Homes with hard floors and rugs want vacuuming and damp mopping done while nobody is in.
We need a robot vacuum and mop with its charging dock, 100,000 sets a year.

1. The body turns on the spot in a 400 mm gap (soft parts not counted) and passes under furniture 110 mm off the floor.
2. It maps rooms out to 8 m, by day and in the dark.
3. It has 2,700 Pa of suction and also cleans along walls.
4. It carries 0.35 kg of dust and water together, with room for at least 250 ml of dust and 200 ml of water. The cloth is fed only while the robot works. The owner removes dust, water and cloth without turning the robot over.
5. It cleans for 1.8 hours in ordinary use and recharges by itself within 5 hours.
6. It drives at 0.25 m/s or more, crosses 20 mm thresholds, stops at stairs and feels furniture.
7. Robot and dock together weigh at most 4 kg.
8. The dock fits in 250 x 100 x 150 mm (wide, deep, high) and stands flat against a wall. It takes our 24 V, 1 A adapter with its angled 5.5 x 2.1 mm plug. It charges a robot standing 8 mm off centre, and anything bare and live on it is safe to touch.
9. Our suction emptying station must be able to empty the robot. It seals round an opening 54 mm wide, 12 to 39 mm above the floor, in the middle of the rear, and opens the port by suction alone.
10. A 12 mm test finger must not reach the fan. Hair is cleared without tools, and the battery is changed with a screwdriver.
11. We assemble small appliances and have a toolroom. Our suppliers cover plastics, rubber, die casting, sheet metal, machining, springs, textiles, glass and electronics.

The designer's answer:

**What the brief asks in numbers**

The robot weighs about 3.2 kg and carries 0.35 kg, so the floor carries 35 N. If carpet resists with a fifth of that, each wheel pushes 3.5 N, which is 0.12 N m at a 35 mm radius. The hardest case is a wheel on a 20 mm edge: 17.4 N x 31.6 mm = 0.55 N m. At a mean of 25 W, 1.8 hours takes 45 Wh.

**A body that turns inside its own outline**

1. The body is round, 350 mm across, with both wheels on the cross diameter. It measures 355 mm over bumper rib and cloth. A square front of that width would clean corners better, but its corners sweep a 502 mm circle, and the gap is 400.
2. The lidar stands in the middle on top, with its beam at 85 mm, above the 78.5 mm faceplate. A camera fails in the dark, and a scanner in the nose sees only ahead. Four slim posts carry the turret's roof at 98 mm.
3. Dust bin and tank form one drawer at the rear, with the mop clipped beneath. A bin lifted out through the roof would leave the mop under the robot, to be removed by turning it over.
4. That drawer pulls the weight back. The battery lies in the nose with two 3.5 mm steel plates of 260 g in all. They move the centre of mass forward by 0.26 x 112 / 3.5 = 8 mm. Moving the axle back would do the same, but every turn would then sweep outside the body.

**Wheels that stay on the floor**

5. Each wheel hangs on an arm that drops 22.5 degrees, or 27.6 mm. A tension spring pulls 18 N at a 34 mm lever, which gives 18 x 34 / 72 = 8.5 N at the tyre. At full drop this falls to about 5 N.
6. A 385 motor drives each wheel through three spur stages, 47/13 x 48/12 x 45/12 = 54:1. Two stages would need an 88-tooth gear on the axle, 53 mm across, whose case would hang below the underside. The drive gives 0.3 N m rated and 0.65 N m peak. At 82 rpm the robot does 0.30 m/s and the motor turns at about 4,450 of its 9,500 rpm.
7. The last pinion carries 0.65 / 0.01575 = 41 N at peak. With 4.5 mm of face, module 0.7 and a form factor of 0.3 that is about 43 MPa, so this gear is PA6-GF30. The other gears are acetal or PA6. The 13-tooth motor pinions are stainless steel.
8. The caster wheel, 14 mm in radius, cannot climb a 20 mm edge. Two ramps under the nose, with toes at 20.6 mm, lift the body on to it first, which leaves the caster a step of about 11 mm.

**From floor to filter**

9. The roller sits in a deck that floats 3 mm down and 6 mm up on two skids. A fixed roller would leave a gap on hard floor or dig into carpet. The drive is 6.6:1 and gives 0.045 N m rated, which is 2.1 N at the bristles.
10. A pleated silicone bellows joins the moving deck to the bin. A foam seal joins the bin to the fan's duct.
11. The blower is bought: 30 W, 28,000 rpm, rated 2,700 Pa. Its 44 mm wheel has a tip speed of 65 m/s.
12. The side brush reaches past the rim to the wall. Its 36:1 drive gives 0.1 N m rated, or 1.4 N at the tips. Hair winds up under its hub, and a screw there would call for a tool. So the shaft ends in two barbed prongs that snap through the hub. Bent in by 0.3 mm they press with about 10 N each, which on 45 degree barbs with friction makes 2 x 10 x 1.5 = 30 N to pull the brush off.

**Water and electricity in one drawer**

13. A small pump meters the water. A wick would go on wetting the floor while the robot stands.
14. Pump, hoses and leads lie on the tank under a bonded cap. Four spring pins carry pump and charging current between bin and chassis.
15. The charging strips are on the bin's rear face. Contacts under the robot would need a floor plate in front of the dock, beyond its 100 mm depth.

**The dock**

16. Two sprung plungers 96 mm apart meet 25 mm strips. Seen from the dock a strip is 24 mm wide and the contact 3 mm, so 8 mm off centre still lands on metal. One plunger is then pushed 4.6 mm further in than the other, of 5 mm of travel. The springs push up to 4 N together, more than a dock of about 0.4 kg holds by itself, so the wall takes it. The plug and its cord lie in a recess in the back.
17. Three infrared beams guide the robot in. The board puts 24 V on the contacts only once it senses the robot.

**Making 100,000 sets**

- Shells, chassis, arms and bin are injection moulded, with 0.6 degrees of draft on deep walls. ABS serves for most, PC for the tank and the infrared windows. Undercuts are formed by slides, or by steel that passes through the part, as under the guard's barbs.
- Gearcases for roller and side brush are PA6. The lidar base is PBT-GF30, which stays stiff under its bearing and belt.
- Motor pinions, wheel axles and caster stem are machined from bar. Metal injection moulding and cold heading would be cheaper a piece, but the suppliers named do neither.
- Counterweights, contacts and bumper springs are stamped, and springs are coiled.
- Bellows and fill plug are pressed in silicone. Foam, felt, rubber sheet and cloth are die cut.
- Bought: motors, blower, pump, ranging head, 6805 bearing, bushes, pins, battery pack, sensors, connectors and screws.

**Leads that cannot be swapped**

- Looms run over the wells to sockets on the flat main board, with a hanging loop at each wheel arm.
- Lidar, blower and speaker have five, six and three ways. A lidar lead in the blower's socket would meet up to 16.8 V instead of 5 V.
- Plugs with the same number of ways are at least 46 mm apart. Their leads are kept too short to reach each other's socket.

**Assembly and service**

1. Build and run wheel modules, side drive, brush deck and lidar. Weld the tank, fit its electrics and cap, and test it for leaks.
2. Fit sensors, caster, speaker and bumper springs to the chassis, then wheel modules, side drive, blower and duct.
3. Fit board, lidar and turret guard, and hang the roller's lead through the deck's well, to be joined to its motor in step 4. Slide in the bin, set on the upper shell and plug in its loom through the roof hatch.
4. Turn the robot over. Drive the shell's screws and fit bumper, deck, battery, bottom cover and side brush.
5. Turn it back. Fit button and faceplate, then the mop.

For hair, two finger latches free the guard and the roller tilts out, and the side brush pulls off by hand. The battery is behind the side brush and the cover's six screws.

**Check against the brief**

The model below still lacks two changes named here: a turret guard that gives way and works a switch (6), and a caster that pulls out by hand and lets go of its wheel (10). They hold up the release and alter moulds.

1. Gap and height: met, 355 mm and 98 mm.
2. Mapping: the ranging head is rated 8 m, just what is asked; range in daylight and on dark furniture is not shown and is to be tested.
3. Suction: the blower is rated 2,700 Pa. What reaches the roller past the seals is less, and is to be tested; if the 2,700 Pa is meant there, the blower must be stronger. Edge cleaning to be tested.
4. Dust: met, 7,400 mm² x 24 mm + 6,200 x 13 + port tunnel 54 x 27 x 28 = 0.30 l. Water: estimated at 260 ml, to be checked by filling. Payload: 0.26 kg of water and 0.09 kg of dust make 0.35 kg. Removal from the rear: met. Feeding: to be tested, as the outlet lies below the water level and the pump's valves must hold 0.5 kPa at rest.
5. Run time: not shown yet. A new pack gives 14.4 V x 3.5 Ah / 25 W = 2.0 h, less the way back to the dock, if the mean of 25 W holds, which is to be tested. Cells of 3.2 Ah would give 1.84 h, only 2% more than asked. The 3.5 Ah cells are enough until a tenth of the capacity is gone; an older pack or full suction falls short. The buyer has still to say at what age a pack must last 1.8 hours; that may take larger cells. Charging: 3.5 Ah / 0.9 A = 3.9 h before the taper, where 0.8 A would take 4.4 h. It draws 16.8 V x 0.9 A = 15 W of the adapter's 24 W, and a timer or the controller ends it; the final taper is to be tested, and so is finding the dock.
6. Speed: met, 0.30 m/s. Threshold: peak torque suffices, 0.55 of 0.65 N m; the tyres' grip on the edge and the caster's climb are to be tested. Met squarely, the edge asks for a friction of 31.6 / 15 = 2.1, more than a smooth tyre gives, so the tread blocks must hook on it; if they slip, they must be deeper. Stairs: to be tested; four sensors cover forward travel only, so the robot must not reverse on to floor it has not crossed. Furniture: met going forward up to 79 mm above the floor, where the bumper moves 4 mm and two light barriers read it. A crest takes the bumper to 80 mm, as its lip at 77.5 mm would let an edge through to the faceplate's rim at 78.5 mm. Missed for edges 80 to 98 mm up, which meet the turret, as it has no switch. Its guard must give way and work one, which takes room round the lidar that has still to be worked out.
7. Mass: 3.6 kg estimated, to be weighed.
8. Dock: size met, 224.4 x 90 x 129 mm. The plug recess is 26 mm wide and 28 mm deep, with 20 mm from the socket's axis to the floor; whether the angled plug fits is open until the buyer gives its sizes. Charging 8 mm off centre: to be tested, as it leaves only 0.4 mm of plunger travel. Contact safety: to be tested with the switching circuit.
9. Station port: size and place met; opening by suction to be tested.
10. Fan: met, as the duct's vanes leave at most 8.1 mm. A smaller finger relies on the controller, which stops the fan when the bin is out. Tools: met for roller, side brush and battery, as the side brush pulls off by hand; its hold on rugs is to be tested. Missed for hair on the caster's pin, as a clip inside the chassis holds the stem and the pin is pressed into the fork; the stem must snap into the chassis, and the wheel with its pin into the fork.

Still open: with tank and bin full, the centre of mass is only just ahead of the axles, so the caster is lightly loaded. How far ahead must be worked out from weighed parts; if the robot tips back on starting or on a threshold, the nose needs more weight. A trade-off that I accept: the robot cannot charge with its bin out.

design.py (build123d, millimetres) builds the pieces and their assembly, and ends with product, the parts list, where each made piece names the folder of its shop programs. Its other words: bodies: what moves as one, the first standing still; joins: how the copies of a body hold; joints: a tree, each at 0 in the pose drawn; stops: copies that meet at the end of a range; couples: gears, screws, belts and cables; rolls: how it runs on the floor; springs: their two ends; cables: drawn only; order: each copy with the way it comes from, and how far; show: about six seconds of the product at work; along: threaded on before the wire is fixed; bends: pressed aside as the other moves; limbs: a latch, tab or flap that bends as part of its piece; yearly: how many are made in a year; spec: the ratings, loads, sizes and flows of such a product; drives: what moves each axis; tools: tool points with their payload. Part 1 of 5:

FILE: design.py
"""Lidar robot vacuum and mop with its charging dock. The robot's front is -y, its left is +x."""
from functools import cache
from math import acos, atan2, copysign, cos, degrees, dist, pi, radians, sin, sqrt, tan

from build123d import *


# ---------------------------------------------------------------- sizes
DRAFT, BACKLASH = 0.6, 0.12  # degrees on moulded walls; modules off each tooth
SKIN, WALL, RIB = 2.4, 2, 1.5  # shells and wells; inner walls; ribs
PILOT, CLEAR, BOSS = 2.3, 3.2, 6.2  # for 2.9 tapping screws
FINE_PILOT, FINE_CLEAR, FINE_BOSS = 1.75, 2.5, 5  # for 2.2 tapping screws

# body
R, HEIGHT = 175, 98
Z_UNDER, Z_SKIRT, Z_FLOOR, Z_BED = 10, 17, 20, 22.5  # underside, lower edge of the shells, chassis floor below and above
Z_ROOF, Z_DECK, Z_RIM, Z_TOP = 73.5, 76.5, 78, 78.5  # upper shell below and above, its rim, the faceplate
PLATE_R, TURRET_HOLE = 163, 40.5
SHELL_Y = 7.5  # the rear wall starts here
BUTTON, BUTTON_D, BUTTON_TRAVEL = (0, -118), 33, 0.9
HOOK_R, HOOK_W, Z_HOOK = 160, 10, 71.2  # faceplate hooks
GRILLE_Z, GRILLE_PITCH, GRILLE_SLOT = 43, 6.3, 2.6
GRILLE_SPANS = [(39, 110), (35, 113), (31.5, 116), (35, 113), (39, 110)]  # y of each slot's ends
GRILLE_RECESS = (24, 120, 41)  # y from, y to, height
NOTCH_W, RECEIVER = 48, (15, 166.5)  # rear window over the latch; the dock receivers behind it
PLUG_HATCH, LEAD_CLIP = (26, 22), (70, -99)  # opening in the roof through which the shell's loom is plugged in, and its clips
FLOOR_R, REAR_FLOOR_R, Z_FENCE, Z_RIBS = 162.9, 171.8, 46, 40  # chassis
Z_TOWER = 64  # where the upper shell's bosses meet the chassis
TOWER_PLACES = [(32, -153.8), (85, -79), (152, 26), (124.3, 110)]
COVER_PLACES = [(50, -104), (62, -41), (128, 51)]  # bottom cover screws
COVER_R, COVER_BACK, COVER_WELL = 160, 76, 10.4
WEIGHT_HALF, WEIGHT_BACK, WEIGHT_R, WEIGHT_T = 69, -92, 145, 3.5  # counterweight in the nose
RIBS = [((12, -111), (12, -90)), ((20, -101.5), (20, -90)), ((30, -48), (30, -34.5)), ((10, -48), (10, -34.5)), ((55, 64), (55, 74.5)), ((68, 64), (68, 74.5)),
        ((70, -84), (81, -81)), ((156.5, 27), (168, 29))]  # on both sides
SIDE_RIBS = [((-103.5, 58), (-160, 59.5)), ((-112, 58.5), (-88, 88)), ((-146, 40), (-165, 43)), ((-40, -90), (-40, -138)), ((-23, -125), (-40, -125)), ((89.5, 20), (101, 20)),
             ((55, -48), (55, -1)), ((37, -36), (72, -36)), ((23, -125), (102, -125)), ((40, -90), (40, -130)), ((66, -90), (66, -135)), ((88, -83), (112, -115))]
CLIFF_BEARINGS, CLIFF_R, CLIFF = (19, -19, 56, -56), 153, (16, 7)

# bumper
BUMPER_TOP, BUMPER_CREST, BUMPER_LIP, BUMPER_TRAVEL = 77.5, 80, 167.5, 4
RIB_Z, RIB_H, RIB_OUT, RIB_END = 29, 6, 2.5, -64
FRONT_WINDOW, SIDE_WINDOW, SIDE_BEARING = (42, 17, 56), (15, 35, 46.5), 77  # wide, high, height of the middle
RELIEF, Z_RELIEF = (-165, -152), 20.8  # y from and to of the slope by which the front edge clears a 20 mm threshold
NOSE_X, NOSE = 27, [(-147, 11.5), (-165.9, 20.6)]  # ramps that lift the robot on to a threshold: (y, z) of heel and toe
STRIP_BEARINGS, STRIP_SPAN, STRIP_R, Z_STRIP = (38, 54, 68), (29, 88), 169.5, (17.6, 19.7)  # each side
GUIDE_PIN, GUIDE_PLAY, STRIP_TAB = (89, -124), 0.4, (157, -25)
FLAG_X, FLAG_Y, Z_FLAG = 112, -100, (61, 66)
LEAF_BEARING, LEAF_R, LEAF_T, LEAF_H = 24, 153, 0.25, 6

# gears: teeth, module, profile shift
PINION, FIRST_WHEEL = (13, 0.5, 0.3), (47, 0.5, -0.3)
FIRST_PINION, SECOND_WHEEL = (12, 0.6, 0.3), (48, 0.6, -0.3)
SECOND_PINION, WHEEL_GEAR, BRUSH_GEAR = (12, 0.7, 0.3), (45, 0.7, -0.3), (30, 0.7, -0.3)
IDLER, ROLLER_GEAR = (40, 0.6, -0.3), (22, 0.6, 0.3)
GEAR_FACE, CLUSTER_H, GEAR_PIN = 4, 9, 2
CASE_DEPTH, LAYER = 12.4, 2.5  # from the motor's face to the cover, and to the first gear
MOTOR_D, MOTOR_BOSS, MOTOR_SCREWS, Z_MOTOR_SCREW = 27.7, 10, 8, 1.5  # 360 and 385 cans
MOTOR_SHAFT, LIDAR_SHAFT = (2.3, 2), (2, 1.5)  # diameter, and size over the flat
LONG_CAN, SHORT_CAN = 37.8, 32.6

# drive wheels
WHEEL_R, WHEEL_W, WHEEL_X, RIM_R = 35, 16, 116, 30
TREAD_BLOCKS = 20
ARM_X, ARM_SLOPE = 125.5, 10  # the motor's face; rise of the gear train
PIVOT, PIVOT_D, DROP = (-72, 35), 4, 22.5
HORN_T, SPRING_Z, SPRING_ENDS, SPRING_D, SPRING_WIRE, SPRING_EYE = 3.2, 69, (-70, 14), 7, 0.9, 1.4  # the ends are where the hooks bear in their eyes
HORN_BACK = [(SPRING_ENDS[0], 65), (-64, 45)]  # (y, z)
HORN = [(-77, 35), (-75.4, 72.5), (SPRING_ENDS[0], 72.5), *HORN_BACK, (-62, 35)]
TRIP_PEG, LIFT_SWITCH, SWITCH_T = (-72.5, 66.2), (124, -52.85), 5.8
HOUSING, Z_HOUSING = (104.5, 144.7, -80, 40), 61.5
HOUSING_SCREWS, HOUSING_PILOT = [(101, -75), (148.2, -15), (112, 43.5)], 1  # its screw bosses stand so deep in the chassis

# caster
CASTER, CASTER_WELL, Z_CASTER = (0, -133), 23, 38
CASTER_R, CASTER_W, TRAIL, STEM_D, Z_STEM = 14, 16, 7.5, 5, 49

# brush deck
ROLLER, ROLLER_R, CORE_R, ROLLER_HALF = (30, 20), 21, 12, 80.5  # with the deck on its skids, the floor bends blades and bristles by 1
CHEVRON, STRIP_T = 6, 2.4
CHAMBER_R, DECK_HALF, Z_DECK_RIM = 21.5, 85.5, 6
DECK_PIVOT, DECK_ARM_X, DECK_FLOAT, DECK_SLOPE = (-22, 24), 22, (-3, 6), 25
DECK_SCREWS = [(-13.5, 20), (56.3, 20)]  # (y, z)
THROAT = (30, 22, 37.5, 58)  # half width, z from, z to, y of its end
GUARD_HOOK_X, GUARD_LATCH_X, GUARD_BAR_X, SKID_X = 60, 50, 28, 82.5
FULCRUM_OUT, Z_FULCRUM = 6, 13  # the ribs that the guard's latches rock on
PLEATS, PLEAT_DEPTH, LIP_BEND = 4, 2.6, 0.7
Z_WELL = 49.5

# side brush
BRUSH, BRUSH_TRAIN, BRUSH_REACH, BRUSH_SWEEP, BRUSH_ANGLE = (-108, -98), -28, 69, 8, -76
Z_BRUSH_HUB = (6.5, 11.6)

# lidar
TURRET_R, Z_CAP, Z_COLLAR, POST_W = 36.5, 91, 80, 3
HOOD_R, Z_HOOD, Z_BEAM, LENS_X, LENS_D, LIDAR_LOOK = 31.5, (72, 92), 85, 15, 13, 59
Z_LIDAR, Z_BELT, LIDAR_TURN, BELT_SPAN = 64, 70, -17, 57
BELT_D, BIG_PULLEY, SMALL_PULLEY = 1.5, 61, 9
LIDAR_BEARING, Z_BEARING = (25, 37, 7), 67  # 6805
LIDAR_FEET, GUARD_EAR, Z_EAR = 36, 44, 71.5
INDEX_TEETH, INDEX_R, Z_INDEX = 15, 24.3, 71
HOOD_SCREWS = [(-19, 8), (19, 8)]

# fan, battery, board and speaker
FAN, FAN_OUTLET, Z_SCROLL, IMPELLER_R, FAN_EYE = (117, 73), 26, (33, 48), 22, 24
FAN_EARS, Z_DUCT = [(31, 52), (33, 182)], 64.5  # radius and angle of each; the top of the duct
BATTERY, BATTERY_Y, Z_BATTERY = (135, 38, 38), -69, 13.4
BOARD_HALF = [(32, -136), (68, -90), (68, -38)]
SOCKETS = {"left wheel": (8, 63, -55, 90), "right wheel": (8, -63, -55, 90), "left sensors": (8, 45, -110, 52), "right sensors": (8, -45, -110, -52), "fan": (6, 33, -44, 0), "lidar": (5, 3, -52, 0),
           "bin": (4, 18, -44, 0), "front eye": (4, -16, -130, 0), "shell": (6, -34, -94, 0), "roller": (2, -35, -44, 0), "side brush": (2, -63, -81, 90), "speaker": (3, -63, -70, 90)}  # ways, x, y, angle
BATTERY_SOCKET, BATTERY_LEAD, PACK_CONNECTOR = (52, -75), (-76, 16.4), (80, -103, 13, 14)  # on the board; y and z at the pack; x, y, wide, long under the floor
BOARD_POSTS, Z_BOARD, BOARD_T = [(20, -104), (47, -44.5)], 57, 1.6
SPEAKER = (-128, 78)

# bin and tank
BIN_FRONT, BIN_HALF, BIN_SIDE, Z_BIN = 78, 74, (115, 122), 68
Z_SHELF, TUB_R, BLOCK_HALF, Z_BLOCK = 22.7, 163, 35, 7
CHAMBER_FLARE, CHAMBER_BACK = 38, (76, 125)
Z_TANK, Z_SEAT, Z_LID, Z_LID_TOP, Z_TRAY = 61.5, 64, 66, 68.3, 49
CAP_T, BIN_LEAD_IN = 1.4, 3  # the cap over the tank's electrics; chamfer of the tub's front corners
FRONT_LAND, REAR_LAND, LAND_GAP = 90, (127, 135), 0.05  # y of the ends of the lands that locate the tub in the chassis, and its gap to each
INLET, OUTLET = (30, 25, 39), (9, 34, Z_TRAY + 3.5, 61.5)  # half width and heights; along the flared wall and heights
PORT = (27, 12, 39)
LATCH_W, Z_LATCH, LATCH_TRAVEL, LATCH_CATCH, LATCH_SPRING = 32, 47, 3, 164.6, (0, 161)
CONTACT_BEARING, CONTACT, Z_CONTACT, CONTACT_T, Z_TAIL = 164, (25, 5), 62.3, 0.3, 65.5
LID_HINGE, LID_KNUCKLE, LID_HEEL = (75.6, 65.7), (28, 56), 9
LID_CATCH, Z_LID_CATCH, LID_BARB = (9, 1.3, 133), 56.5, 0.7  # wide, thick, y of its back; where its barb starts
FILTER = (112, 32, 101)  # long, wide, y of its middle
FLAP_HINGE, FLAP_TILT = (155, 35.5), 15
FILLER, STANDPIPE, DIP_TUBE, PUMP_BEARING, PUMP_R = (90, 137), (-48, 138), (-56, 152), 212, 160
PLUG_ALONG = 51  # the bin's connector, along the flared wall
MOP_HALF, MOP_FRONT, Z_MOP, CLIP_BEARING, SIDE_CLIP_Y = 155, 92, (3, 16.5), 161, 101
DRIP, PANEL_FRONT, CLIP_W, CLIP_BARB = (42, 131), 128, 9, 0.7

# dock
DOCK_AT, DOCK, DOCK_CORNER, DOCK_WALL = (23, 276), (224, 86), 21, 2.8
DOCK_HOLLOW, DOCK_HOLLOW_R = 20, 185  # its front follows the robot's rim
Z_DOCK_FOOT, Z_DOCK_FRONT, Z_DOCK_RECESS, Z_DOCK_LID, DOCK_HEIGHT = 2.2, 38, 76, 108, 129
DOCK_SEAM, RECESS_HALF, RECESS_BACK = -18, 80, -21
PLUNGER_X, PLUNGER, PLUNGER_TIP, PLUNGER_TRAVEL, PLUNGER_PAD = 48, (8, 19), -45.5, 5, 0.8
DOCK_BOARD_Y, DOCK_BOARD, DOCK_BOARD_Z, DOCK_BOARD_SCREWS = 2, (140, 54), 75, (62, 68)
DOCK_TOWER, DOCK_TAB, DOCK_JACK = (95, 26), (90, -27), (0, 20)
PLUG_BAY, CORD_WAY = (13, 15, 33), (37, 7.4)  # half width, front and top of the recess for the adapter's angled plug; front and top of the groove for its cord
BEAM_X, Z_BEAMS, BAFFLE_HALF = 25, 87, (34, 5.4)


# ---------------------------------------------------------------- sketches and features
CUT, KEEP = Mode.SUBTRACT, Mode.INTERSECT
SIDE = Plane.YZ  # sketches in (y, z), extruded along x
BACK = Plane((0, 0, 0), x_dir=(-1, 0, 0), z_dir=(0, 1, 0))  # sketches in (-x, z), extruded along y
MID = [(0, 0)]


def polar(r, angle, centre=(0, 0)):
    return centre[0] + r * cos(radians(angle)), centre[1] + r * sin(radians(angle))


def bearing(r, angle):
    """A place in plan, so many degrees from straight ahead toward the robot's left."""
    return polar(r, angle - 90)


def both(*places):
    """These places and their mirror images across the centre line."""
    return [(side * p[0], *p[1:]) for p in places for side in (1, -1)]


def mirrored(*half):
    """The corners of a symmetric outline, from those on one side."""
    return [*half, *[(-p[0], *p[1:]) for p in reversed(half) if p[0]]]


def outline(*corners):
    """A closed sketch through corners (x, y) or (x, y, fillet radius)."""
    area = sum(a[0] * b[1] - a[1] * b[0] for a, b in zip(corners, corners[1:] + corners[:1]))
    with BuildSketch(mode=Mode.PRIVATE) as sketch:
        Polygon(*[c[:2] for c in (corners if area > 0 else corners[::-1])], align=None)
        for x, y, r in (c for c in corners if len(c) > 2 and c[2]):
            fillet(sketch.vertices().sort_by_distance((x, y, 0))[0], r)
    return sketch.sketch


def rect(x0, x1, y0, y1, r=0):
    return outline((x0, y0, r), (x1, y0, r), (x1, y1, r), (x0, y1, r))


def disc(r, at=(0, 0)):
    with BuildSketch(mode=Mode.PRIVATE) as sketch:
        add(Face(Wire.make_circle(r)).moved(Location((*at, 0))))
    return sketch.sketch


def hexagon(flats, at=(0, 0)):
    return outline(*[polar(flats / sqrt(3), 60 * k, at) for k in range(6)])


def d_shape(d, over_flat, more=0):
    """The section of a shaft with a flat toward +x, or with more play, of its bore."""
    return disc((d + more) / 2) & rect(-d, over_flat - (d - more) / 2, -d, d)


def hull(a, ra, b, rb):
    """Two circles and the tangents between them; with equal radii, a slot."""
    way = degrees(atan2(b[1] - a[1], b[0] - a[0]))
    lean = degrees(acos((ra - rb) / dist(a, b)))
    with BuildSketch(mode=Mode.PRIVATE) as sketch:
        with BuildLine():
            ThreePointArc(polar(ra, way + lean, a), polar(ra, way + 180, a), polar(ra, way - lean, a))
            Line(polar(ra, way - lean, a), polar(rb, way - lean, b))
            ThreePointArc(polar(rb, way - lean, b), polar(rb, way, b), polar(rb, way + lean, b))
            Line(polar(rb, way + lean, b), polar(ra, way + lean, a))
        make_face()
    return sketch.sketch


def lobes(*circles):
    """The outline round a row of circles (x, r) on the x axis."""
    leans = [180, *[degrees(acos((a[1] - b[1]) / (b[0] - a[0]))) for a, b in zip(circles, circles[1:])], 0]
    at = lambda circle, angle: polar(circle[1], angle, (circle[0], 0))
    with BuildSketch(mode=Mode.PRIVATE) as sketch:
        with BuildLine():
            ThreePointArc(at(circles[0], leans[1]), at(circles[0], 180), at(circles[0], -leans[1]))
            ThreePointArc(at(circles[-1], leans[-2]), at(circles[-1], 0), at(circles[-1], -leans[-2]))
            for side in (1, -1):
                for a, b, angle in zip(circles, circles[1:], leans[1:]):
                    Line(at(a, side * angle), at(b, side * angle))
                for circle, start, end in zip(circles[1:-1], leans[1:], leans[2:]):
                    ThreePointArc(*[at(circle, side * angle) for angle in (start, (start + end) / 2, end)])
        make_face()
    return sketch.sketch


def stadium(wide, high, at=(0, 0)):
    r = min(wide, high) / 2
    dx, dy = wide / 2 - r, high / 2 - r
    return hull((at[0] - dx, at[1] - dy), r, (at[0] + dx, at[1] + dy), r)


def bar(a, b, thick):
    way = degrees(atan2(b[1] - a[1], b[0] - a[0]))
    return outline(*[polar(thick / 2, way + turn, p) for p, turn in ((a, 90), (a, -90), (b, -90), (b, 90))])


def grown(sketch, by):
    return Face(sketch.face().outer_wire().offset_2d(by, kind=Kind.INTERSECTION))


def drafted(sketch, z0, z1, taper=DRAFT, on=Plane.XY):
    """The solid of a sketch, true to size at z0 and narrowing toward z1 by the draft; faces up to 3 high go without the usual one."""
    way = 1 if z1 > z0 else -1
    solids = []
    for face in sketch.faces():
        solid = Solid.extrude(face.moved(Location((0, 0, z0))), (0, 0, z1 - z0))
        if taper > DRAFT or taper and abs(z1 - z0) > 3:
            sides = [f for f in solid.faces() if abs(f.normal_at().Z) < 0.5]
            solid = solid.draft(sides, Plane((0, 0, z0), z_dir=(0, 0, way)), taper)
        solids.append(solid.moved(on.location))
    return solids


def prism(sketches, z0, z1, taper=DRAFT, on=Plane.XY, mode=Mode.ADD):
    """Drafted extrusion of one sketch or several."""
    add([s for sketch in (sketches if isinstance(sketches, list) else [sketches]) for s in drafted(sketch, z0, z1, taper, on)], mode=mode)


def spun(profile, start=0, sweep=360):
    """The solid of a profile (r, z) revolved about z, from one bearing through an angle."""
    face = (profile if hasattr(profile, "faces") else outline(*profile)).face().moved(Plane.XZ.location)
    return Solid.revolve(face, sweep, Axis.Z).rotate(Axis.Z, start - 90)


def turned(profile, start=45, sweep=360, at=MID, on=Plane.XY, mode=Mode.ADD):
    solid = spun(profile, start, sweep)
    add([solid.moved(on.location * Location((*p, 0))) for p in at], mode=mode)


def posts(at, d, z0, z1, taper=DRAFT, on=Plane.XY, mode=Mode.ADD):
    """Round bosses, d across at z0 and narrowing toward z1."""
    end = d / 2 - abs(z1 - z0) * tan(radians(taper)) * (abs(z1 - z0) > 3)
    turned([(0, z0), (d / 2, z0), (end, z1), (0, z1)], at=at, on=on, mode=mode)


def bores(at, d, z0, z1, lead=0.3, taper=DRAFT, on=Plane.XY):
    """The room of holes that open at z0 with a lead-in chamfer and end at z1; d holds half-way down. Pin holes are straight unless given a taper."""
    way, lean = copysign(1, z1 - z0), abs(z1 - z0) / 2 * tan(radians(taper)) * (taper > DRAFT or abs(z1 - z0) > 3.3 and d > PILOT)
    mouth = [(d / 2 + lean + lead, z0), (d / 2 + lean, z0 + way * lead)] if lead else [(d / 2 + lean, z0)]
    hole = spun([(0, z0), *mouth, (d / 2 - lean, z1), (0, z1)], 45)
    return [hole.moved(on.location * Location((*p, 0))) for p in at]


def holes(*sizes, **more):
    add(bores(*sizes, **more), mode=CUT)


def block(x0, x1, y0, y1, z0, z1, mode=Mode.ADD):
    prism(rect(x0, x1, y0, y1), z0, z1, 0, mode=mode)


def lean(height):
    """How far a drafted wall leans over this height."""
    return height * tan(radians(DRAFT))


def turn(point, angle, about=(0, 0)):
    return polar(dist(point, about), degrees(atan2(point[1] - about[1], point[0] - about[0])) + angle, about)


def facing(angle):
    """An upright plane through the robot's axis that looks outward at this bearing: x along the rim, y up, z outward."""
    return Plane((0, 0, 0), x_dir=(*polar(1, angle), 0), z_dir=(*bearing(1, angle), 0))


def teeth(count, module, shift):
    """An involute spur outline, 20 degrees, with a tooth on +x, round roots and moulding backlash."""
    pitch = count * module / 2
    base, tip, root = pitch * cos(radians(20)), pitch + module * (0.95 + shift), pitch - module * (1.25 - shift)
    involute = lambda r: tan(a := acos(min(base / r, 1))) - a
    half = lambda r: degrees((pi / 2 + 2 * shift * tan(radians(20)) - BACKLASH) / count + involute(pitch) - involute(r))
    flank = [root + 0.22 * module, (max(base, root) + tip) / 2 - 0.15 * module, tip]
    with BuildSketch(mode=Mode.PRIVATE) as sketch:
        edges = []
        for k in range(count):
            mid, step = 360 * k / count, 360 / count
            rising, falling = [polar(r, mid - half(r)) for r in flank], [polar(r, mid + half(r)) for r in flank[::-1]]
            edges += [Edge.make_three_point_arc(*rising), Edge.make_line(rising[-1], falling[0]), Edge.make_three_point_arc(*falling),
                      Edge.make_three_point_arc(falling[-1], polar(root, mid + step / 2), polar(flank[0], mid + step - half(flank[0])))]
        add(Face(Wire(edges)))
    return sketch.sketch


# ---------------------------------------------------------------- places worked out from the sizes
centres = lambda a, b: (a[0] + b[0]) * a[1] / 2
TOWERS, COVER_SCREWS, BOARD_SCREWS = both(*TOWER_PLACES), both(*COVER_PLACES), both(*BOARD_POSTS)
STRIP_SCREWS = both(*[bearing(STRIP_R, a) for a in STRIP_BEARINGS])
LEAF_SCREWS = both(bearing(LEAF_R, LEAF_BEARING))
BUMP_SCREWS = both((FLAG_X - 9.5, FLAG_Y - 3))
EYES = [(0, 151, FRONT_WINDOW[2]), (SIDE_BEARING, 154, SIDE_WINDOW[2]), (-SIDE_BEARING, 154, SIDE_WINDOW[2])]  # bearing, radius, height
LIDAR_SCREWS = [polar(LIDAR_FEET, 45 + 90 * k) for k in range(4)]
GUARD_SCREWS = [polar(GUARD_EAR, LIDAR_TURN + a) for a in (90, 270)]
FAN_SCREWS = [polar(r, a, FAN) for r, a in FAN_EARS]
FLARE = degrees(atan2(BIN_SIDE[1] - BIN_FRONT, BIN_SIDE[0] - BIN_HALF))
FLARED = Plane((BIN_HALF, BIN_FRONT, 0), x_dir=(*polar(1, FLARE), 0), z_dir=(*polar(1, FLARE - 90), 0))  # the bin's left flared wall
flare = lambda along, out: polar(out, FLARE - 90, polar(along, FLARE, (BIN_HALF, BIN_FRONT)))
DECK_SWING = [round(degrees(z / (ROLLER[0] - DECK_PIVOT[0])), 1) for z in DECK_FLOAT]
wall_r = lambda z: R - lean(z - Z_SKIRT)  # the outside of the shells at a height


def rim_profile(top, inner, under, knee=()):
    """Section of the side wall with its bevelled rim, and of the room inside it."""
    room = [(R - SKIN, Z_SKIRT), *[(wall_r(z) - SKIN + 0.03, z) for z in knee], (wall_r(73) - SKIN, 73), (170.8, under[0]), (inner, under[1])]
    return [(R, Z_SKIRT), (wall_r(73.5), 73.5, 3), (171.4, top, 3), (inner, top), *room[::-1]], [(0, Z_SKIRT), *room, (0, under[1])]


# ---------------------------------------------------------------- shells
SHELL_WALL, SHELL_ROOM = rim_profile(Z_RIM, PLATE_R + 1.3, (Z_ROOF, Z_ROOF))
BUMPER_WALL, BUMPER_ROOM = rim_profile(BUMPER_TOP, BUMPER_LIP, (75, 75.5), [FRONT_WINDOW[2]])
outside = lambda depth: spun([(wall_r(0) - depth, 0), (220, 0), (220, 90), (wall_r(90) - depth, 90)])


def grille(side):
    """The room of one grille: its shallow recess and its slots."""
    y0, y1, high = GRILLE_RECESS
    recess = drafted(stadium(y1 - y0, high, ((y0 + y1) / 2, GRILLE_Z)), side * 200, side * 110, on=SIDE)[0] & outside(0.6)
    slots = [stadium(b - a + 0.8, GRILLE_SLOT + 0.8, ((a + b) / 2, GRILLE_Z + GRILLE_PITCH * (k - 2))) for k, (a, b) in enumerate(GRILLE_SPANS)]
    return [recess.solid(), *[(drafted(s, side * 190, side * 115, on=SIDE)[0] & outside(SKIN + 1)).solid() for s in slots]]


def bin_opening():
    half = BIN_SIDE[0] + 0.6
    return [*drafted(outline(*mirrored((half + lean(Z_BIN), 0), (half, Z_BIN + 0.4, 1.5))), 100, 200, 0, BACK),
            *drafted(outline(*mirrored((NOTCH_W / 2 + 0.1, Z_BIN), (NOTCH_W / 2, Z_ROOF, 2))), 168, 200, 0, BACK)]


def make_upper_shell():
    with BuildPart() as shell:
        turned(SHELL_WALL, 90, 180)
        prism(rect(-200, 200, SHELL_Y, 200), Z_SKIRT, Z_TOP, mode=KEEP)
        turned([(TURRET_HOLE + 0.5, Z_ROOF), (PLATE_R, Z_ROOF), (PLATE_R, Z_DECK), (TURRET_HOLE + 0.5, Z_DECK)])
        prism((disc(PLATE_R + 2) - disc(PLATE_R - 1)) & rect(-200, 200, SHELL_Y + 1, 200), Z_ROOF, Z_DECK)
        add(bin_opening(), mode=CUT)
        for side in (1, -1):
            add(grille(side)[0], mode=CUT)
            add(grille(side)[1:], mode=CUT)
        # skirt that the faceplate's hooks catch, and ledges under the bumper's lip
        turned([(HOOK_R + 0.2, Z_HOOK + 0.1), (HOOK_R + 2, Z_HOOK + 0.1), (HOOK_R + 2.1, Z_ROOF), (HOOK_R + 0.2, Z_ROOF)])
        for angle in (50, -50, 84, -84):
            turned([(HOOK_R + 1, 73), (BUMPER_LIP + 0.6, 73), (BUMPER_LIP + 0.6, 75), (HOOK_R + 1, 75)], angle - 2, 4)
        prism([bar(bearing(HOOK_R - 2.6, a), bearing(HOOK_R + 0.3, a), HOOK_W + 0.6) for a in range(0, 360, 90)], Z_ROOF, Z_DECK, mode=CUT)
        # dish under the button
        turned([(0, 72.6), (20, 72.6), (20, Z_ROOF), (0, Z_ROOF)], at=[BUTTON])
        holes([BUTTON], BUTTON_D + 3.4, Z_DECK, Z_DECK - 1.3 - BUTTON_TRAVEL, 0)
        holes([BUTTON], 4.6, Z_DECK - 1.3 - BUTTON_TRAVEL, 72.6)
        # ribs over the bin, the latch's catch, and bosses
        prism([rect(x - RIB / 2, x + RIB / 2, *ends) for x, *ends in both((30, 80, 155), (55, 80, 148), (80, 88, 136))], Z_ROOF, Z_BIN + 0.4)
        prism(bar(flare(22, 12), flare(22, 44), 1.4), Z_ROOF, Z_DUCT - 0.1)  # holds the fan duct down
        prism([rect(x - 4, x + 4, LIFT_SWITCH[1] - 2.4, LIFT_SWITCH[1] - 0.9) for x, _ in both(LIFT_SWITCH)], Z_ROOF, Z_HOUSING + SWITCH_T + 0.2)  # keep the lift switches on their pegs
        prism(rect(-9, 9, LATCH_CATCH, LATCH_CATCH + 2.2), Z_ROOF, Z_BIN + 0.4)
        posts(TOWERS, BOSS, Z_ROOF, Z_TOWER)
        holes(TOWERS, PILOT, Z_TOWER, Z_ROOF)
        posts(BUMP_SCREWS, FINE_BOSS, Z_ROOF, Z_FLAG[1] + 2.5)
        holes(BUMP_SCREWS, FINE_PILOT, Z_FLAG[1] + 2.5, Z_ROOF + 0.6)
        holes(GUARD_SCREWS, 9, Z_ROOF, Z_DECK, 0)
        # hatch over the loom's socket, channels that grip its leads, and a screen inboard of each receiver
        (_, x, y, _), (wide, long) = SOCKETS["shell"], PLUG_HATCH
        prism(rect(x - wide / 2, x + wide / 2, y - long / 2, y + long / 2, 3), Z_ROOF, Z_DECK, mode=CUT)
        prism([rect(x + dx - 0.6, x + dx + 0.6, BIN_FRONT + 2, 154) for x, _ in both(RECEIVER) for dx in (1.25, -1.25)], Z_ROOF, Z_ROOF - 2.5)
        prism([rect(x - 4, x + 4, y + dy - 0.6, y + dy + 0.6) for x, y in both(LEAD_CLIP) for dy in (1.25, -1.25)], Z_ROOF, Z_ROOF - 2.5)
        prism([rect(x - 0.6, x + 0.6, y - 2, y + 3.5) for x, y in both((RECEIVER[0] - 3.8, RECEIVER[1]))], Z_ROOF, Z_BIN + 0.6)
    return shell.part


def make_faceplate():
    with BuildPart() as plate:
        turned([(TURRET_HOLE, Z_DECK), (PLATE_R, Z_DECK), (PLATE_R, Z_TOP - 0.6), (PLATE_R - 0.6, Z_TOP), (TURRET_HOLE, Z_TOP, 0.5)])
        holes([BUTTON], BUTTON_D, Z_TOP, Z_DECK, 0.2)
        # four snap hooks
        hook = outline((HOOK_R - 0.85, Z_DECK), (HOOK_R - 0.75, 69), (HOOK_R - 0.1, 69), (HOOK_R + 0.68, Z_HOOK - 0.4), (HOOK_R + 0.68, Z_HOOK), (HOOK_R - 0.1, Z_HOOK), (HOOK_R - 0.1, Z_DECK))
        blade = drafted(hook, -HOOK_W, HOOK_W, 0, SIDE)[0] & drafted(rect(-HOOK_W / 2, HOOK_W / 2, 150, 170), Z_DECK, 68)[0]
        add([blade.solid().rotate(Axis.Z, a) for a in range(0, 360, 90)])
    return plate.part


def make_button():
    r, under = BUTTON_D / 2 - 0.25, Z_DECK - 1.3
    with BuildPart() as button:
        turned([(0, Z_TOP), (r, Z_TOP, 0.4), (r, Z_DECK), (r + 1.5, Z_DECK), (r + 1.5, under), (r - 1.5, under), (r - 1.5, Z_DECK), (2, Z_DECK), (1.85, Z_BOARD + BOARD_T + 7), (0, Z_BOARD + BOARD_T + 7)])
    return button.part


def make_rear_window():
    with BuildPart() as pane:
        turned([(171.4, Z_BIN + 0.5), (173.2, Z_BIN + 0.5), (173.2, Z_ROOF), (171.4, Z_ROOF)], 165, 30)
        prism(outline(*mirrored((NOTCH_W / 2 - 0.05, Z_BIN), (NOTCH_W / 2 - 0.05, Z_ROOF + 0.01, 2))), 160, 180, 0, BACK, KEEP)
        prism(outline(*mirrored((NOTCH_W / 2, Z_BIN + 0.55), (NOTCH_W / 2, Z_ROOF + 0.03))), 169, 174, on=BACK, mode=KEEP)
    return pane.part


def window_openings():
    """The room of the three infrared windows, bevelled outward."""
    flared = lambda wide, high, z, angle: drafted(stadium(wide + 8, high + 7.4, (0, z)), R + 7, R - 4.2, 20, facing(angle))[0]
    return [flared(*FRONT_WINDOW, 0), flared(*SIDE_WINDOW, SIDE_BEARING), flared(*SIDE_WINDOW, -SIDE_BEARING)]


def over_strip_bosses():
    """The room above the bumper's screw bosses; their tops fall toward the rear for draft."""
    return drafted(outline((-190, 31.3), (30, 28.7), (30, 80), (-190, 80)), -200, 200, 0, SIDE)


def bumper_relief():
    return drafted(outline((-190, Z_SKIRT), (-190, Z_RELIEF), (RELIEF[0], Z_RELIEF), (RELIEF[1], Z_SKIRT)), -120, 120, 0, SIDE)


def make_bumper():
    with BuildPart() as bumper:
        # bosses for the strip
        prism([hull(bearing(STRIP_R, side * a), FINE_BOSS / 2, bearing(R - SKIN - 0.6, side * a), 1.6) for a in STRIP_BEARINGS for side in (1, -1)], 32, Z_STRIP[1])
        add(over_strip_bosses(), mode=CUT)
        holes(STRIP_SCREWS, FINE_PILOT, Z_STRIP[1], 27.6)
        turned(BUMPER_WALL, -90, 180)
        # crest that meets furniture before the faceplate's rim does
        turned([(BUMPER_LIP + 0.4, BUMPER_TOP - 0.5), (BUMPER_LIP + 2.2, BUMPER_TOP - 0.5), (BUMPER_LIP + 2.1, BUMPER_CREST, 0.5), (BUMPER_LIP + 0.5, BUMPER_CREST, 0.5)], -90, 180)
        foot, crest = wall_r(RIB_Z) - 0.5, wall_r(RIB_Z) + RIB_OUT
        rib = spun([(foot, RIB_Z - RIB_H / 2 - 0.2), (crest, RIB_Z - RIB_H / 2 + 0.7, 1.2), (crest, RIB_Z + RIB_H / 2 - 0.7, 1.2), (foot, RIB_Z + RIB_H / 2 + 0.2)], -75, 150)
        add(rib & drafted(hull((-200, RIB_Z), 3.4, (RIB_END - 3.4, RIB_Z), 3.4), -200, 200, 0, SIDE)[0])
        add([*window_openings(), *bumper_relief()], mode=CUT)
        # flags that break the bump sensors' beams
        root = -sqrt((R - SKIN + 0.4) ** 2 - FLAG_X**2)
        prism([rect(x - 0.95, x + 0.95, *Z_FLAG) for x in (FLAG_X, -FLAG_X)], root - 0.4, FLAG_Y - 4.5, on=BACK)
    return bumper.part


def make_bumper_strip():
    """The left one; turned over, it is the right one. Its slot is wide enough for the scatter of the guide pins' pitch."""
    (x, y), (start, end) = GUIDE_PIN, STRIP_SPAN
    with BuildPart() as strip:
        turned([(COVER_R + BUMPER_TRAVEL + 0.3, Z_STRIP[0]), (R - SKIN - 0.3, Z_STRIP[0]), (R - SKIN - 0.3, Z_STRIP[1]), (COVER_R + BUMPER_TRAVEL + 0.3, Z_STRIP[1])], start, end - start)
        prism(hull((x, y), 6.2, (x, y - 30), 6.2) & disc(168), *Z_STRIP)
        prism(hull(STRIP_TAB, 4, (164, STRIP_TAB[1]), 4), *Z_STRIP)
        prism(rect(x - 3 - GUIDE_PLAY, x + 3 + GUIDE_PLAY, y - BUMPER_TRAVEL - 3, y + 3, 2.9), *Z_STRIP, mode=CUT)
        holes(STRIP_SCREWS[::2], FINE_CLEAR, *Z_STRIP, 0)
    return strip.part


def pane(wide, high, z):
    """An infrared window, straight ahead: a plug in the opening on a flange behind the wall."""
    shell = lambda out, thick: spun([(wall_r(20) - out, 20), (wall_r(70) - out, 70), (wall_r(70) - out - thick, 70), (wall_r(20) - out - thick, 20)], -20, 40)
    with BuildPart() as window:
        add(shell(SKIN, 1.3) & drafted(stadium(wide + 4, high + 4, (0, z)), 165, 176, 0, facing(0))[0])
        add(shell(0.9, 2) & drafted(stadium(wide - 0.3, high - 0.3, (0, z)), 165, 176, 0, facing(0))[0])
    return window.part


def make_front_window():
    return pane(*FRONT_WINDOW)


def make_side_window():
    return pane(*SIDE_WINDOW)


def turret_slots():
    """The four openings between the turret's posts."""
    return [spun([(20, 70), (TURRET_R + 0.25, 70), (TURRET_R + 0.03, Z_CAP), (20, Z_CAP)], 90 * k, 90) - drafted(rect(-POST_W / 2, POST_W / 2, -50, 50) + rect(-50, 50, -POST_W / 2, POST_W / 2), Z_CAP + 1, 69)[0] for k in range(4)]


TURRET_ROOM = [(0, Z_EAR), (TURRET_R - 2.2, Z_EAR), (TURRET_R - 2.5, HEIGHT - WALL, 0.8), (0, HEIGHT - WALL)]


def make_turret_guard():
    with BuildPart() as guard:
        turned([(0, HEIGHT), (TURRET_R - lean(HEIGHT - Z_CAP) - 0.02, HEIGHT, 1.2), (TURRET_R + lean(Z_CAP - Z_COLLAR), Z_COLLAR), (TURRET_R + 2.5, Z_COLLAR, 0.8), (TURRET_R + 2.6, Z_EAR), (0, Z_EAR)])
        prism(hull(GUARD_SCREWS[0], 3.8, GUARD_SCREWS[1], 3.8), Z_EAR, Z_EAR + WALL)
        turned(TURRET_ROOM, mode=CUT)
        prism([bar(polar(HOOD_R + 0.8, a), polar(TURRET_R - 1.2, a), POST_W - 0.4) for a in range(0, 360, 90)], HEIGHT - WALL, Z_EAR)  # ribs behind the posts
        add(turret_slots(), mode=CUT)
        holes(GUARD_SCREWS, CLEAR, Z_EAR + WALL, Z_EAR)
    return guard.part


# ---------------------------------------------------------------- chassis
BAY_FRONT, BAY_SIDE = BIN_FRONT - 2, BIN_SIDE[0] + 0.8
DECK_WELL = [(-102.3, -33.5, 3), (36, -33.5, 3), (36, 0, 3), (88.5, 0, 3), (88.5, 63, 6), (41, 63, 3), (41, BAY_FRONT - SKIN), (-41, BAY_FRONT - SKIN), (-41, 63, 3), (-102.3, 63, 3)]
battery_well = lambda more: rect(-BATTERY[0] / 2 - 1 - more, BATTERY[0] / 2 + 1 + more, BATTERY_Y - BATTERY[1] / 2 - 0.8 - more, BATTERY_Y + BATTERY[1] / 2 + 0.8 + more, 3 + more)
cliff_outline = lambda angle, more=0: bar(bearing(CLIFF_R - CLIFF[1] / 2 - more, angle), bearing(CLIFF_R + CLIFF[1] / 2 + more, angle), CLIFF[0] + 2 * more)
Z_BATTERY_TOP = Z_BATTERY + BATTERY[2] + 0.2


def chassis_wells():
    """The rooms that open downward: brush deck, battery, caster, screw towers and hollow posts."""
    return [*drafted(outline(*DECK_WELL), Z_FLOOR, Z_WELL), *drafted(battery_well(0), Z_FLOOR, Z_BATTERY_TOP), *drafted(disc(CASTER_WELL, CASTER), Z_FLOOR, Z_CASTER),
            *bores(TOWERS, 7.2, Z_FLOOR, Z_TOWER - WALL), *bores(BOARD_SCREWS, 3.6, Z_FLOOR, Z_BOARD - 12), *bores(LEAF_SCREWS, 3.2, Z_FLOOR, Z_FENCE - 11),
            *[bores([bearing(r, a)], 3, Z_FLOOR, z - 16)[0] for a, r, z in EYES[1:]]]


def dirt_passage():
    return drafted(outline(*mirrored((36.3, Z_FLOOR), (36, 43.5, 4))), BAY_FRONT - 4, BAY_FRONT + 1, 0, BACK)


def bay_notches():
    """Notches in the top of the bin bay's wall: for the fan duct, the bin's connector and the lid's hinges."""
    notch = lambda a, b, z: outline((a, z), (b, z), (b + lean(80 - z), 80), (a - lean(80 - z), 80))
    return [*drafted(notch(OUTLET[0] - 4.3, OUTLET[1] + 6.9, Z_SCROLL[1]), 0, 7, 0, FLARED), *drafted(notch(PLUG_ALONG - 6.1, PLUG_ALONG + 6.1, Z_TANK + WALL), 0, 7, 0, FLARED),
            *[drafted(notch(*sorted((side * (LID_KNUCKLE[0] - 2), side * (LID_KNUCKLE[1] + 12))), 58), BAY_FRONT - 4, BAY_FRONT + 1, 0, BACK)[0] for side in (1, -1)]]


CHASSIS_WALLS = [(FLOOR_R, -59, 59), *[(r, *sorted((side * a, side * b))) for r, a, b in ((FLOOR_R, 67, 86), (FLOOR_R + 2.6, 87.5, 96.5), (REAR_FLOOR_R, 95, 134)) for side in (1, -1)]]  # radius, bearings


def wall_notches():
    """Notches from the top of the walls for the eyes, the leaf springs, the bumper's flags and the air; the walls' ends get their draft."""
    notch = lambda half, z, x=0: outline((x - half, z), (x + half, z), (x + half + lean(80 - z), 80), (x - half - lean(80 - z), 80))
    radial = [(0, 7, FRONT_WINDOW[2] - 6), *[(side * a, half, z) for a, half, z in ((LEAF_BEARING, 4.5, Z_FENCE), (SIDE_BEARING, 7, SIDE_WINDOW[2] - 6), (118, 33, 28)) for side in (1, -1)]]
    ends = [drafted(outline((0, Z_BED), (way * lean(80 - Z_BED), 80), (0, 80)), r - 2.5, r + 0.1, 0, facing(angle))[0] for r, *pair in CHASSIS_WALLS for angle, way in zip(pair, (1, -1))]
    return [*[drafted(notch(half, z), 155, 175, 0, facing(angle))[0] for angle, half, z in radial], *[drafted(notch(2.5, Z_FLAG[0] - 2, x), -130, -105, 0, BACK)[0] for x in (FLAG_X, -FLAG_X)], *ends]


def wheel_slots():
    x0, x1, _, y1 = HOUSING
    slot = [(80, -62, 3), (x1 - WALL, -62, 3), (x1 - WALL, y1 - WALL, 2), (x0 + WALL, y1 - WALL, 2), (x0 + WALL, -38, 2), (80, -38, 3)]
    return [outline(*[(side * x, y, r) for x, y, r in slot]) for side in (1, -1)]


def bin_slot():
    """The duct's seal and the spring pins turn the bin's tub against a land at the front left and one at the rear right. Opposite each it has play."""
    edge, land, (start, end) = BIN_HALF + 0.1, BIN_HALF - lean(Z_BIN - Z_BED) + LAND_GAP, REAR_LAND
    left = [(land, BAY_FRONT), (land, FRONT_LAND), (edge, FRONT_LAND + BIN_LEAD_IN), (edge, end)]
    right = [(-land, end), (-land, start), (-edge, start - BIN_LEAD_IN), (-edge, BAY_FRONT)]
    return outline(*left, *mirrored((BIN_HALF + 6, 160), (BIN_HALF + 6, 200)), *right)

def make_chassis():
    with BuildPart() as chassis:
        # the floor: the mouth of the bin's slot is flared, and the shelves beside it are ramped
        prism((disc(FLOOR_R) + (disc(REAR_FLOOR_R) & rect(-200, 200, SHELL_Y + 1, 200))) - bin_slot(), Z_FLOOR, Z_BED)
        ramp = spun([(REAR_FLOOR_R - 8, Z_BED), (REAR_FLOOR_R + 1, Z_BED - 1.5), (REAR_FLOOR_R + 1, Z_BED)], 120, 120)
        add(ramp & drafted(rect(-BIN_SIDE[0], BIN_SIDE[0], 0, 200), Z_FLOOR, Z_BED, 0)[0], mode=CUT)
        # the wall behind the bumper, screens behind the gaps at its ends, and the wall behind the grilles
        prism(disc(FLOOR_R + 2.6) & rect(-200, 200, -8, 20), Z_FLOOR, Z_BED)
        for outer, start, end in CHASSIS_WALLS:
            turned([(outer - SKIN, Z_BED), (outer, Z_BED), (outer - lean(Z_HOOK - Z_BED), Z_HOOK), (outer - SKIN + lean(Z_HOOK - Z_BED), Z_HOOK)], start, end - start)
        add(wall_notches(), mode=CUT)
        prism([bar(a, b, RIB) for a, b in SIDE_RIBS + [pair for a, b in RIBS for pair in zip(both(a), both(b))]], Z_BED, Z_RIBS)
        # wall of the bin bay
        inner = [(flare(0, 2)[0] - 0.6, BAY_FRONT), (BAY_SIDE, flare(60, 2)[1] - 0.6), (BAY_SIDE, 124)]
        outer = [(x + dx, y + dy) for (x, y), (dx, dy) in zip(inner, ((1.05, -SKIN), (SKIN, -0.95), (SKIN, 0)))]
        prism(outline(*inner, *outer[::-1], *[(-x, y) for x, y in outer + inner[::-1]]), Z_BED, Z_HOOK)
        add(bay_notches(), mode=CUT)
        # wells, towers and posts
        prism(grown(outline(*DECK_WELL), WALL), Z_BED, Z_WELL + SKIN)
        prism(battery_well(3.2), Z_BED, Z_BATTERY_TOP + SKIN)
        posts([CASTER], 2 * (CASTER_WELL + SKIN), Z_BED, Z_CASTER + SKIN)
        posts([CASTER], 9, Z_CASTER + SKIN, Z_STEM)
        posts(TOWERS, 11.2, Z_BED, Z_TOWER)
        posts(BOARD_SCREWS, 7, Z_BED, Z_BOARD)
        posts(LEAF_SCREWS, 6.6, Z_BED, Z_FENCE)
        posts([turn(p, LIDAR_TURN) for p in LIDAR_SCREWS], BOSS, Z_WELL + SKIN, Z_LIDAR)
        posts(COVER_SCREWS, BOSS, Z_BED, 30)
        posts(FAN_SCREWS, BOSS, Z_BED, Z_SCROLL[0])
        for angle, r, z in EYES:
            posts([bearing(r, angle)], 5.8 if angle else FINE_BOSS, Z_BED if angle else Z_CASTER + SKIN, z - 5)
        turned([(12.5, Z_BED), (16.2, Z_BED), (16, Z_BED + 9), (14.4, Z_BED + 9), (14.2, Z_BED + 1), (12.5, Z_BED + 1)], at=[SPEAKER])
        add(chassis_wells(), mode=CUT)
        add(dirt_passage(), mode=CUT)
        # forks for the brush deck's pins
        y, z = DECK_PIVOT
        prism([rect(x + dx - 1.2, x + dx + 1.2, -34.5, y + 7) for x in (DECK_ARM_X, -DECK_ARM_X) for dx in (3.4, -3.4)], Z_WELL, Z_FLOOR)
        prism(outline((y - 1.9, Z_FLOOR), (y - 1.6, Z_FLOOR + 0.6), (y - 1.55, z + 1.6, 1.5), (y + 1.55, z + 1.6, 1.5), (y + 1.6, Z_FLOOR + 0.6), (y + 1.9, Z_FLOOR)), -30, 30, 0, SIDE, CUT)
        # openings: wheels, cliff sensors, the pack's connector, the brush motor, side brush, speaker
        x, y, wide, long = PACK_CONNECTOR
        prism([*wheel_slots(), *[cliff_outline(a) for a in CLIFF_BEARINGS], rect(x - wide / 2 - 0.05, x + wide / 2 + 0.05, y - long / 2 - 0.05, y + long / 2 + 0.05)], Z_FLOOR, Z_BED, mode=CUT)
        prism(rect(-101.7, -39, -32.9, 22, 2.5), Z_WELL, Z_WELL + SKIN, mode=CUT)
        holes([BRUSH], 12.3, Z_BED, Z_FLOOR)
        holes([SPEAKER, *[polar(4.5, 60 * k, SPEAKER) for k in range(6)], *[polar(9.3, 30 * k + 15, SPEAKER) for k in range(12)]], 3, Z_FLOOR, Z_BED, 0)
        holes([CASTER], STEM_D + 0.2, Z_CASTER, Z_STEM)
        # screw holes
        holes(TOWERS, CLEAR, Z_TOWER - WALL, Z_TOWER)
        holes([*both(*HOUSING_SCREWS), *SIDE_SCREWS], CLEAR, Z_FLOOR, Z_BED)
        holes(both(*HOUSING_SCREWS), BOSS + 0.1, Z_BED, Z_BED - HOUSING_PILOT)
        holes(on_side_unit(SIDE_COVER_SCREWS), 4.6, Z_BED, Z_FLOOR)
        holes(COVER_SCREWS, PILOT, Z_FLOOR, 28.5)
        holes(BOARD_SCREWS, PILOT, Z_BOARD, Z_BOARD - 10)
        holes([turn(p, LIDAR_TURN) for p in LIDAR_SCREWS], PILOT, Z_LIDAR, Z_LIDAR - 9)
        holes(FAN_SCREWS, PILOT, Z_SCROLL[0], Z_BED)
        holes(LEAF_SCREWS, FINE_PILOT, Z_FENCE, Z_FENCE - 9)
        for angle, r, z in EYES:
            holes([bearing(r, angle)], FINE_PILOT, z - 5, z - 14)
    return chassis.part


COVER_SLOPE = [(146, Z_UNDER), (COVER_R, 16)]


def cover_room():
    (r0, z0), (r1, z1) = COVER_SLOPE
    return spun([(0, z0 + SKIN), (r0 - 0.4, z0 + SKIN), (r1 - WALL, z1 + 1.3), (r1 - WALL + 0.05, Z_FLOOR), (0, Z_FLOOR)]) & drafted(rect(-200, 200, -200, COVER_BACK - WALL), Z_FLOOR, 0)[0]


def cover_notches():
    """Notches in the cover's rim for the bumper strip's tabs and the bellows."""
    tabs = [rect(x - 7, x + 7, -150, GUIDE_PIN[1] + 6) for x in (GUIDE_PIN[0], -GUIDE_PIN[0])] + [rect(x - 12, x + 12, STRIP_TAB[1] - 4.5, STRIP_TAB[1] + 4.5 + BUMPER_TRAVEL) for x in (STRIP_TAB[0], -STRIP_TAB[0])]
    return [*[drafted(t, Z_STRIP[0] - 0.2, Z_FLOOR)[0] for t in tabs], *drafted(rect(-41, 41, COVER_BACK - 4, COVER_BACK + 2), Z_FLOOR, 16.1)]


def make_bottom_cover():
    y, z = DECK_PIVOT
    with BuildPart() as cover:
        turned([(0, Z_UNDER), *COVER_SLOPE, (COVER_R + 0.05, Z_FLOOR), (0, Z_FLOOR)])
        prism(rect(-200, 200, -200, COVER_BACK), Z_FLOOR, 0, mode=KEEP)
        add(cover_room(), mode=CUT)
        add(cover_notches(), mode=CUT)
        # screw wells, guide pins for the bumper, and ribs under the deck's pins and arms
        posts(COVER_SCREWS, COVER_WELL, Z_UNDER + SKIN, Z_FLOOR)
        holes(COVER_SCREWS, 6.6, Z_UNDER, Z_FLOOR - WALL)
        holes(COVER_SCREWS, CLEAR, Z_FLOOR - WALL, Z_FLOOR)
        turned([(1.5, 14), (4.3, 14), (4.25, Z_STRIP[0] - 0.2), (3, Z_STRIP[0] - 0.2), (3, Z_FLOOR - 0.3), (2.7, Z_FLOOR), (1.6, Z_FLOOR)], at=both(GUIDE_PIN))
        prism([rect(x + dx - 0.9, x + dx + 0.9, y - 4, y + 4) for x in (DECK_ARM_X, -DECK_ARM_X) for dx in (6.3, -6.3)], Z_UNDER + SKIN, z - 1.55)
        gaps = ((-71, SIDE_SCREWS[0][1], 3.7), (71, BATTERY_LEAD[0], 5))  # x, middle and half length
        sides = [rect(x - RIB / 2, x + RIB / 2, *ends) for x, gap, half in gaps for ends in ((-120, gap - half), (gap + half, -6))]
        prism(sides + [rect(-71, 71, y - RIB / 2, y + RIB / 2) for y in (BATTERY_Y - 21.5, BATTERY_Y + 21)], Z_UNDER + SKIN, Z_FLOOR - 0.2)  # round the battery, with gaps for the head of a side drive screw and for the pack's lead
        pads = [rect(x - 1, x + 1, -CLIFF_R - 2, -CLIFF_R + 2).rotate(Axis.Z, a) for a in CLIFF_BEARINGS for x in (CLIFF[0] / 2 + 1.8, -CLIFF[0] / 2 - 1.8)]
        prism(pads, 14.4, Z_FLOOR - 1.35)  # under the cliff sensors' flanges
        prism([rect(x - 4, x + 4, -6, -4) for x in (DECK_ARM_X, -DECK_ARM_X)], Z_UNDER + SKIN, ROLLER[1] + (-4 - y) * tan(radians(DECK_SWING[0])))
        # ramps on the nose, which reach up in front of the chassis
        heel, toe = NOSE
        ramp = outline(heel, toe, (toe[0], toe[1] + 0.7), (-161.2, toe[1] + 0.7), (-161.2, Z_FLOOR - 0.1), (-156.9, Z_FLOOR - 0.1), (-156.9, 16.6), (heel[0], heel[1] + 0.9))
        for x in (NOSE_X, -NOSE_X):
            add(drafted(ramp, x - 2, x + 2, 0, SIDE)[0] & drafted(rect(x - 1.2, x + 1.2, -180, -140), Z_FLOOR + 2, Z_UNDER)[0])
        # openings: deck with room for a finger behind each latch, wheels, caster, side brush, cliff sensors
        prism(rect(-102.3, 88, -1, 63, 2) + [rect(x - 9, x + 9, 55, 72, 3) for x in (GUARD_LATCH_X, -GUARD_LATCH_X)], Z_UNDER, Z_UNDER + SKIN, mode=CUT)
        slot = [(HOUSING[0] + WALL, -42, 3), (ARM_X - 1, -42, 1), (ARM_X - 1, -50, 2), (HOUSING[1] - WALL, -50, 2), (HOUSING[1] - WALL, 22, 2), (ARM_X, 22, 1), (ARM_X, 33, 3), (HOUSING[0] + WALL, 33, 3)]
        prism([outline(*[(side * x, y, r) for x, y, r in slot]) for side in (1, -1)], Z_UNDER, 17, mode=CUT)
        prism([disc(CASTER_WELL, CASTER), disc(11.3, BRUSH), *[cliff_outline(a, 0.4) for a in CLIFF_BEARINGS]], Z_UNDER, 17.6, mode=CUT)
    return cover.part


def make_counterweight():
    """Two such plates lie over the bottom cover's front wells, and keep the caster down against a full tank and bin."""
    with BuildPart() as plate:
        with BuildSketch() as plan:
            add(rect(-WEIGHT_HALF, WEIGHT_HALF, -R, WEIGHT_BACK, 2) & disc(WEIGHT_R))
            add([disc(CASTER_WELL + 0.5, CASTER), *[hull((x, y), 4, (x, -R), 4) for x, y in both(SIDE_SCREWS[1])]], mode=CUT)  # room for the caster and a screw's head
            fillet([v for v in plan.vertices() if dist((v.X, v.Y), (0, 0)) > WEIGHT_R - 0.1], 2)
        extrude(amount=WEIGHT_T)
        holes(both(COVER_PLACES[0]), COVER_WELL + 0.6, 0, WEIGHT_T, 0, 0)
    return plate.part


LEAF_OUT, LEAF_FOOT, LEAF_BEND, LEAF_NECK = 11.25, 7, 6 * LEAF_T, 3  # from the screw to the root; width of the foot; bend radius; drop to the arms
LEAF_ARM = [(5.5, 0), (34, 4.55), (37.5, 3)]  # middle line of one arm: along the rim, outward


def make_bumper_spring():
    """A bow with a foot that is screwed on a chassis post; z = 0 is the foot's underside, -y is outward."""
    with BuildPart() as leaf:
        with BuildSketch(Plane.XY.offset(-LEAF_NECK)):
            with BuildLine():
                FilletPolyline(*mirrored(*[(x, -LEAF_OUT - LEAF_T / 2 - out) for x, out in LEAF_ARM[::-1]]), radius=LEAF_BEND + LEAF_T / 2)
            trace(line_width=LEAF_T)
        extrude(amount=LEAF_H, dir=(0, 0, -1))
        foot = outline((3.5, 0), (3.5, LEAF_T), (-LEAF_OUT - LEAF_T, LEAF_T, LEAF_BEND + LEAF_T), (-LEAF_OUT - LEAF_T, -LEAF_NECK), (-LEAF_OUT, -LEAF_NECK), (-LEAF_OUT, 0, LEAF_BEND))
        prism(foot, -LEAF_FOOT / 2, LEAF_FOOT / 2, 0, SIDE)
        holes(MID, FINE_CLEAR, 0, LEAF_T, 0)
    return leaf.part


def make_main_board():
    with BuildPart() as board:
        prism(outline(*[(x, y, 2) for x, y in mirrored(*BOARD_HALF)]), 0, BOARD_T)
        holes(BOARD_SCREWS, CLEAR, 0, BOARD_T, 0)
        holes([(BATTERY_SOCKET[0], BATTERY_SOCKET[1] + 3.96 * (k - 1.5)) for k in range(4)], 1.7, 0, BOARD_T, 0)  # JST VH
    return board.part


# ---------------------------------------------------------------- gears
def cluster(wheel, pinion):
    """A wheel and a pinion in one, with a thinned web."""
    rim, hub = wheel[0] * wheel[1] / 2 - 2.6, pinion[0] * pinion[1] / 2 + 1.5
    with BuildPart() as gear:
        prism(teeth(*wheel), 0, GEAR_FACE, 0)
        prism(teeth(*pinion), GEAR_FACE, CLUSTER_H, 0)
        turned([(2.8, 0), (rim, 0), (rim - 0.2, 1), (3, 1)], mode=CUT)
        turned([(hub, GEAR_FACE), (rim, GEAR_FACE), (rim - 0.2, GEAR_FACE - 1), (hub + 0.2, GEAR_FACE - 1)], mode=CUT)
        holes(MID, GEAR_PIN + 0.2, 0, CLUSTER_H, taper=0)
    return gear.part


def make_first_gear():
    return cluster(FIRST_WHEEL, FIRST_PINION)


def make_second_gear():
    return cluster(SECOND_WHEEL, SECOND_PINION)


def make_motor_pinion():
    """The shaft's flat drives it; retaining compound keeps it on."""
    with BuildPart() as pinion:
        prism(teeth(*PINION), 0, GEAR_FACE + 0.5, 0)
        prism(d_shape(*MOTOR_SHAFT, 0.08), 0, GEAR_FACE + 0.5, 0, mode=CUT)
    return pinion.part


AXLE_D, AXLE_HEAD, AXLE_TIP = 5, 7, 4.2  # the shank, and the hexagons across flats


def make_wheel_gear():
    with BuildPart() as gear:
        prism(teeth(*WHEEL_GEAR), 0, GEAR_FACE + 0.5, 0)
        turned([(6, 4.5), (12.6, 4.5), (12.4, 2.2), (6.2, 2.2)], mode=CUT)
        prism(hexagon(AXLE_HEAD - 0.04), 1.5, 4.5, mode=CUT)
        holes(MID, AXLE_D - 0.08, 0, 1.5, 0)
    return gear.part


def make_idler_gear():
    with BuildPart() as gear:
        prism(teeth(*IDLER), 0, GEAR_FACE, 0)
        turned([(2.8, 0), (9.4, 0), (9.2, 1), (3, 1)], mode=CUT)
        turned([(2.8, GEAR_FACE), (9.4, GEAR_FACE), (9.2, GEAR_FACE - 1), (3, GEAR_FACE - 1)], mode=CUT)
        holes(MID, GEAR_PIN + 0.2, 0, GEAR_FACE, taper=0)
    return gear.part


ROLLER_HEX, JOURNAL, JOURNAL_BUSH, JOURNAL_BOSS = 6.6, 8, (11, 4), 14.6  # the bush's outside and length


def make_roller_gear():
    """z as in its gearcase: the journal and the hexagon that turns the roller point to -z. The hexagon drives on a short land and tapers beyond it, so that the roller tilts out."""
    top = LAYER + CLUSTER_H
    with BuildPart() as gear:
        prism(teeth(*ROLLER_GEAR), top - GEAR_FACE, top, 0)
        turned([(0, top - GEAR_FACE), (4.65, top - GEAR_FACE), (4.58, LAYER), (JOURNAL / 2 - 0.02, LAYER), (JOURNAL / 2 - 0.08, -3.5), (0, -3.5)])
        prism(hexagon(ROLLER_HEX), -3.5, -5.5)
        prism(hexagon(ROLLER_HEX), -5.5, -9, 11)
        holes(MID, 3.12, top, 3.6, taper=0)
        holes(MID, 2.6, 3.6, -7, 0)
    return gear.part


Z_SIDE_CASE = Z_BED + WALL + CASE_DEPTH  # the side motor's face
BRUSH_HEX, BRUSH_NECK = 6, 5
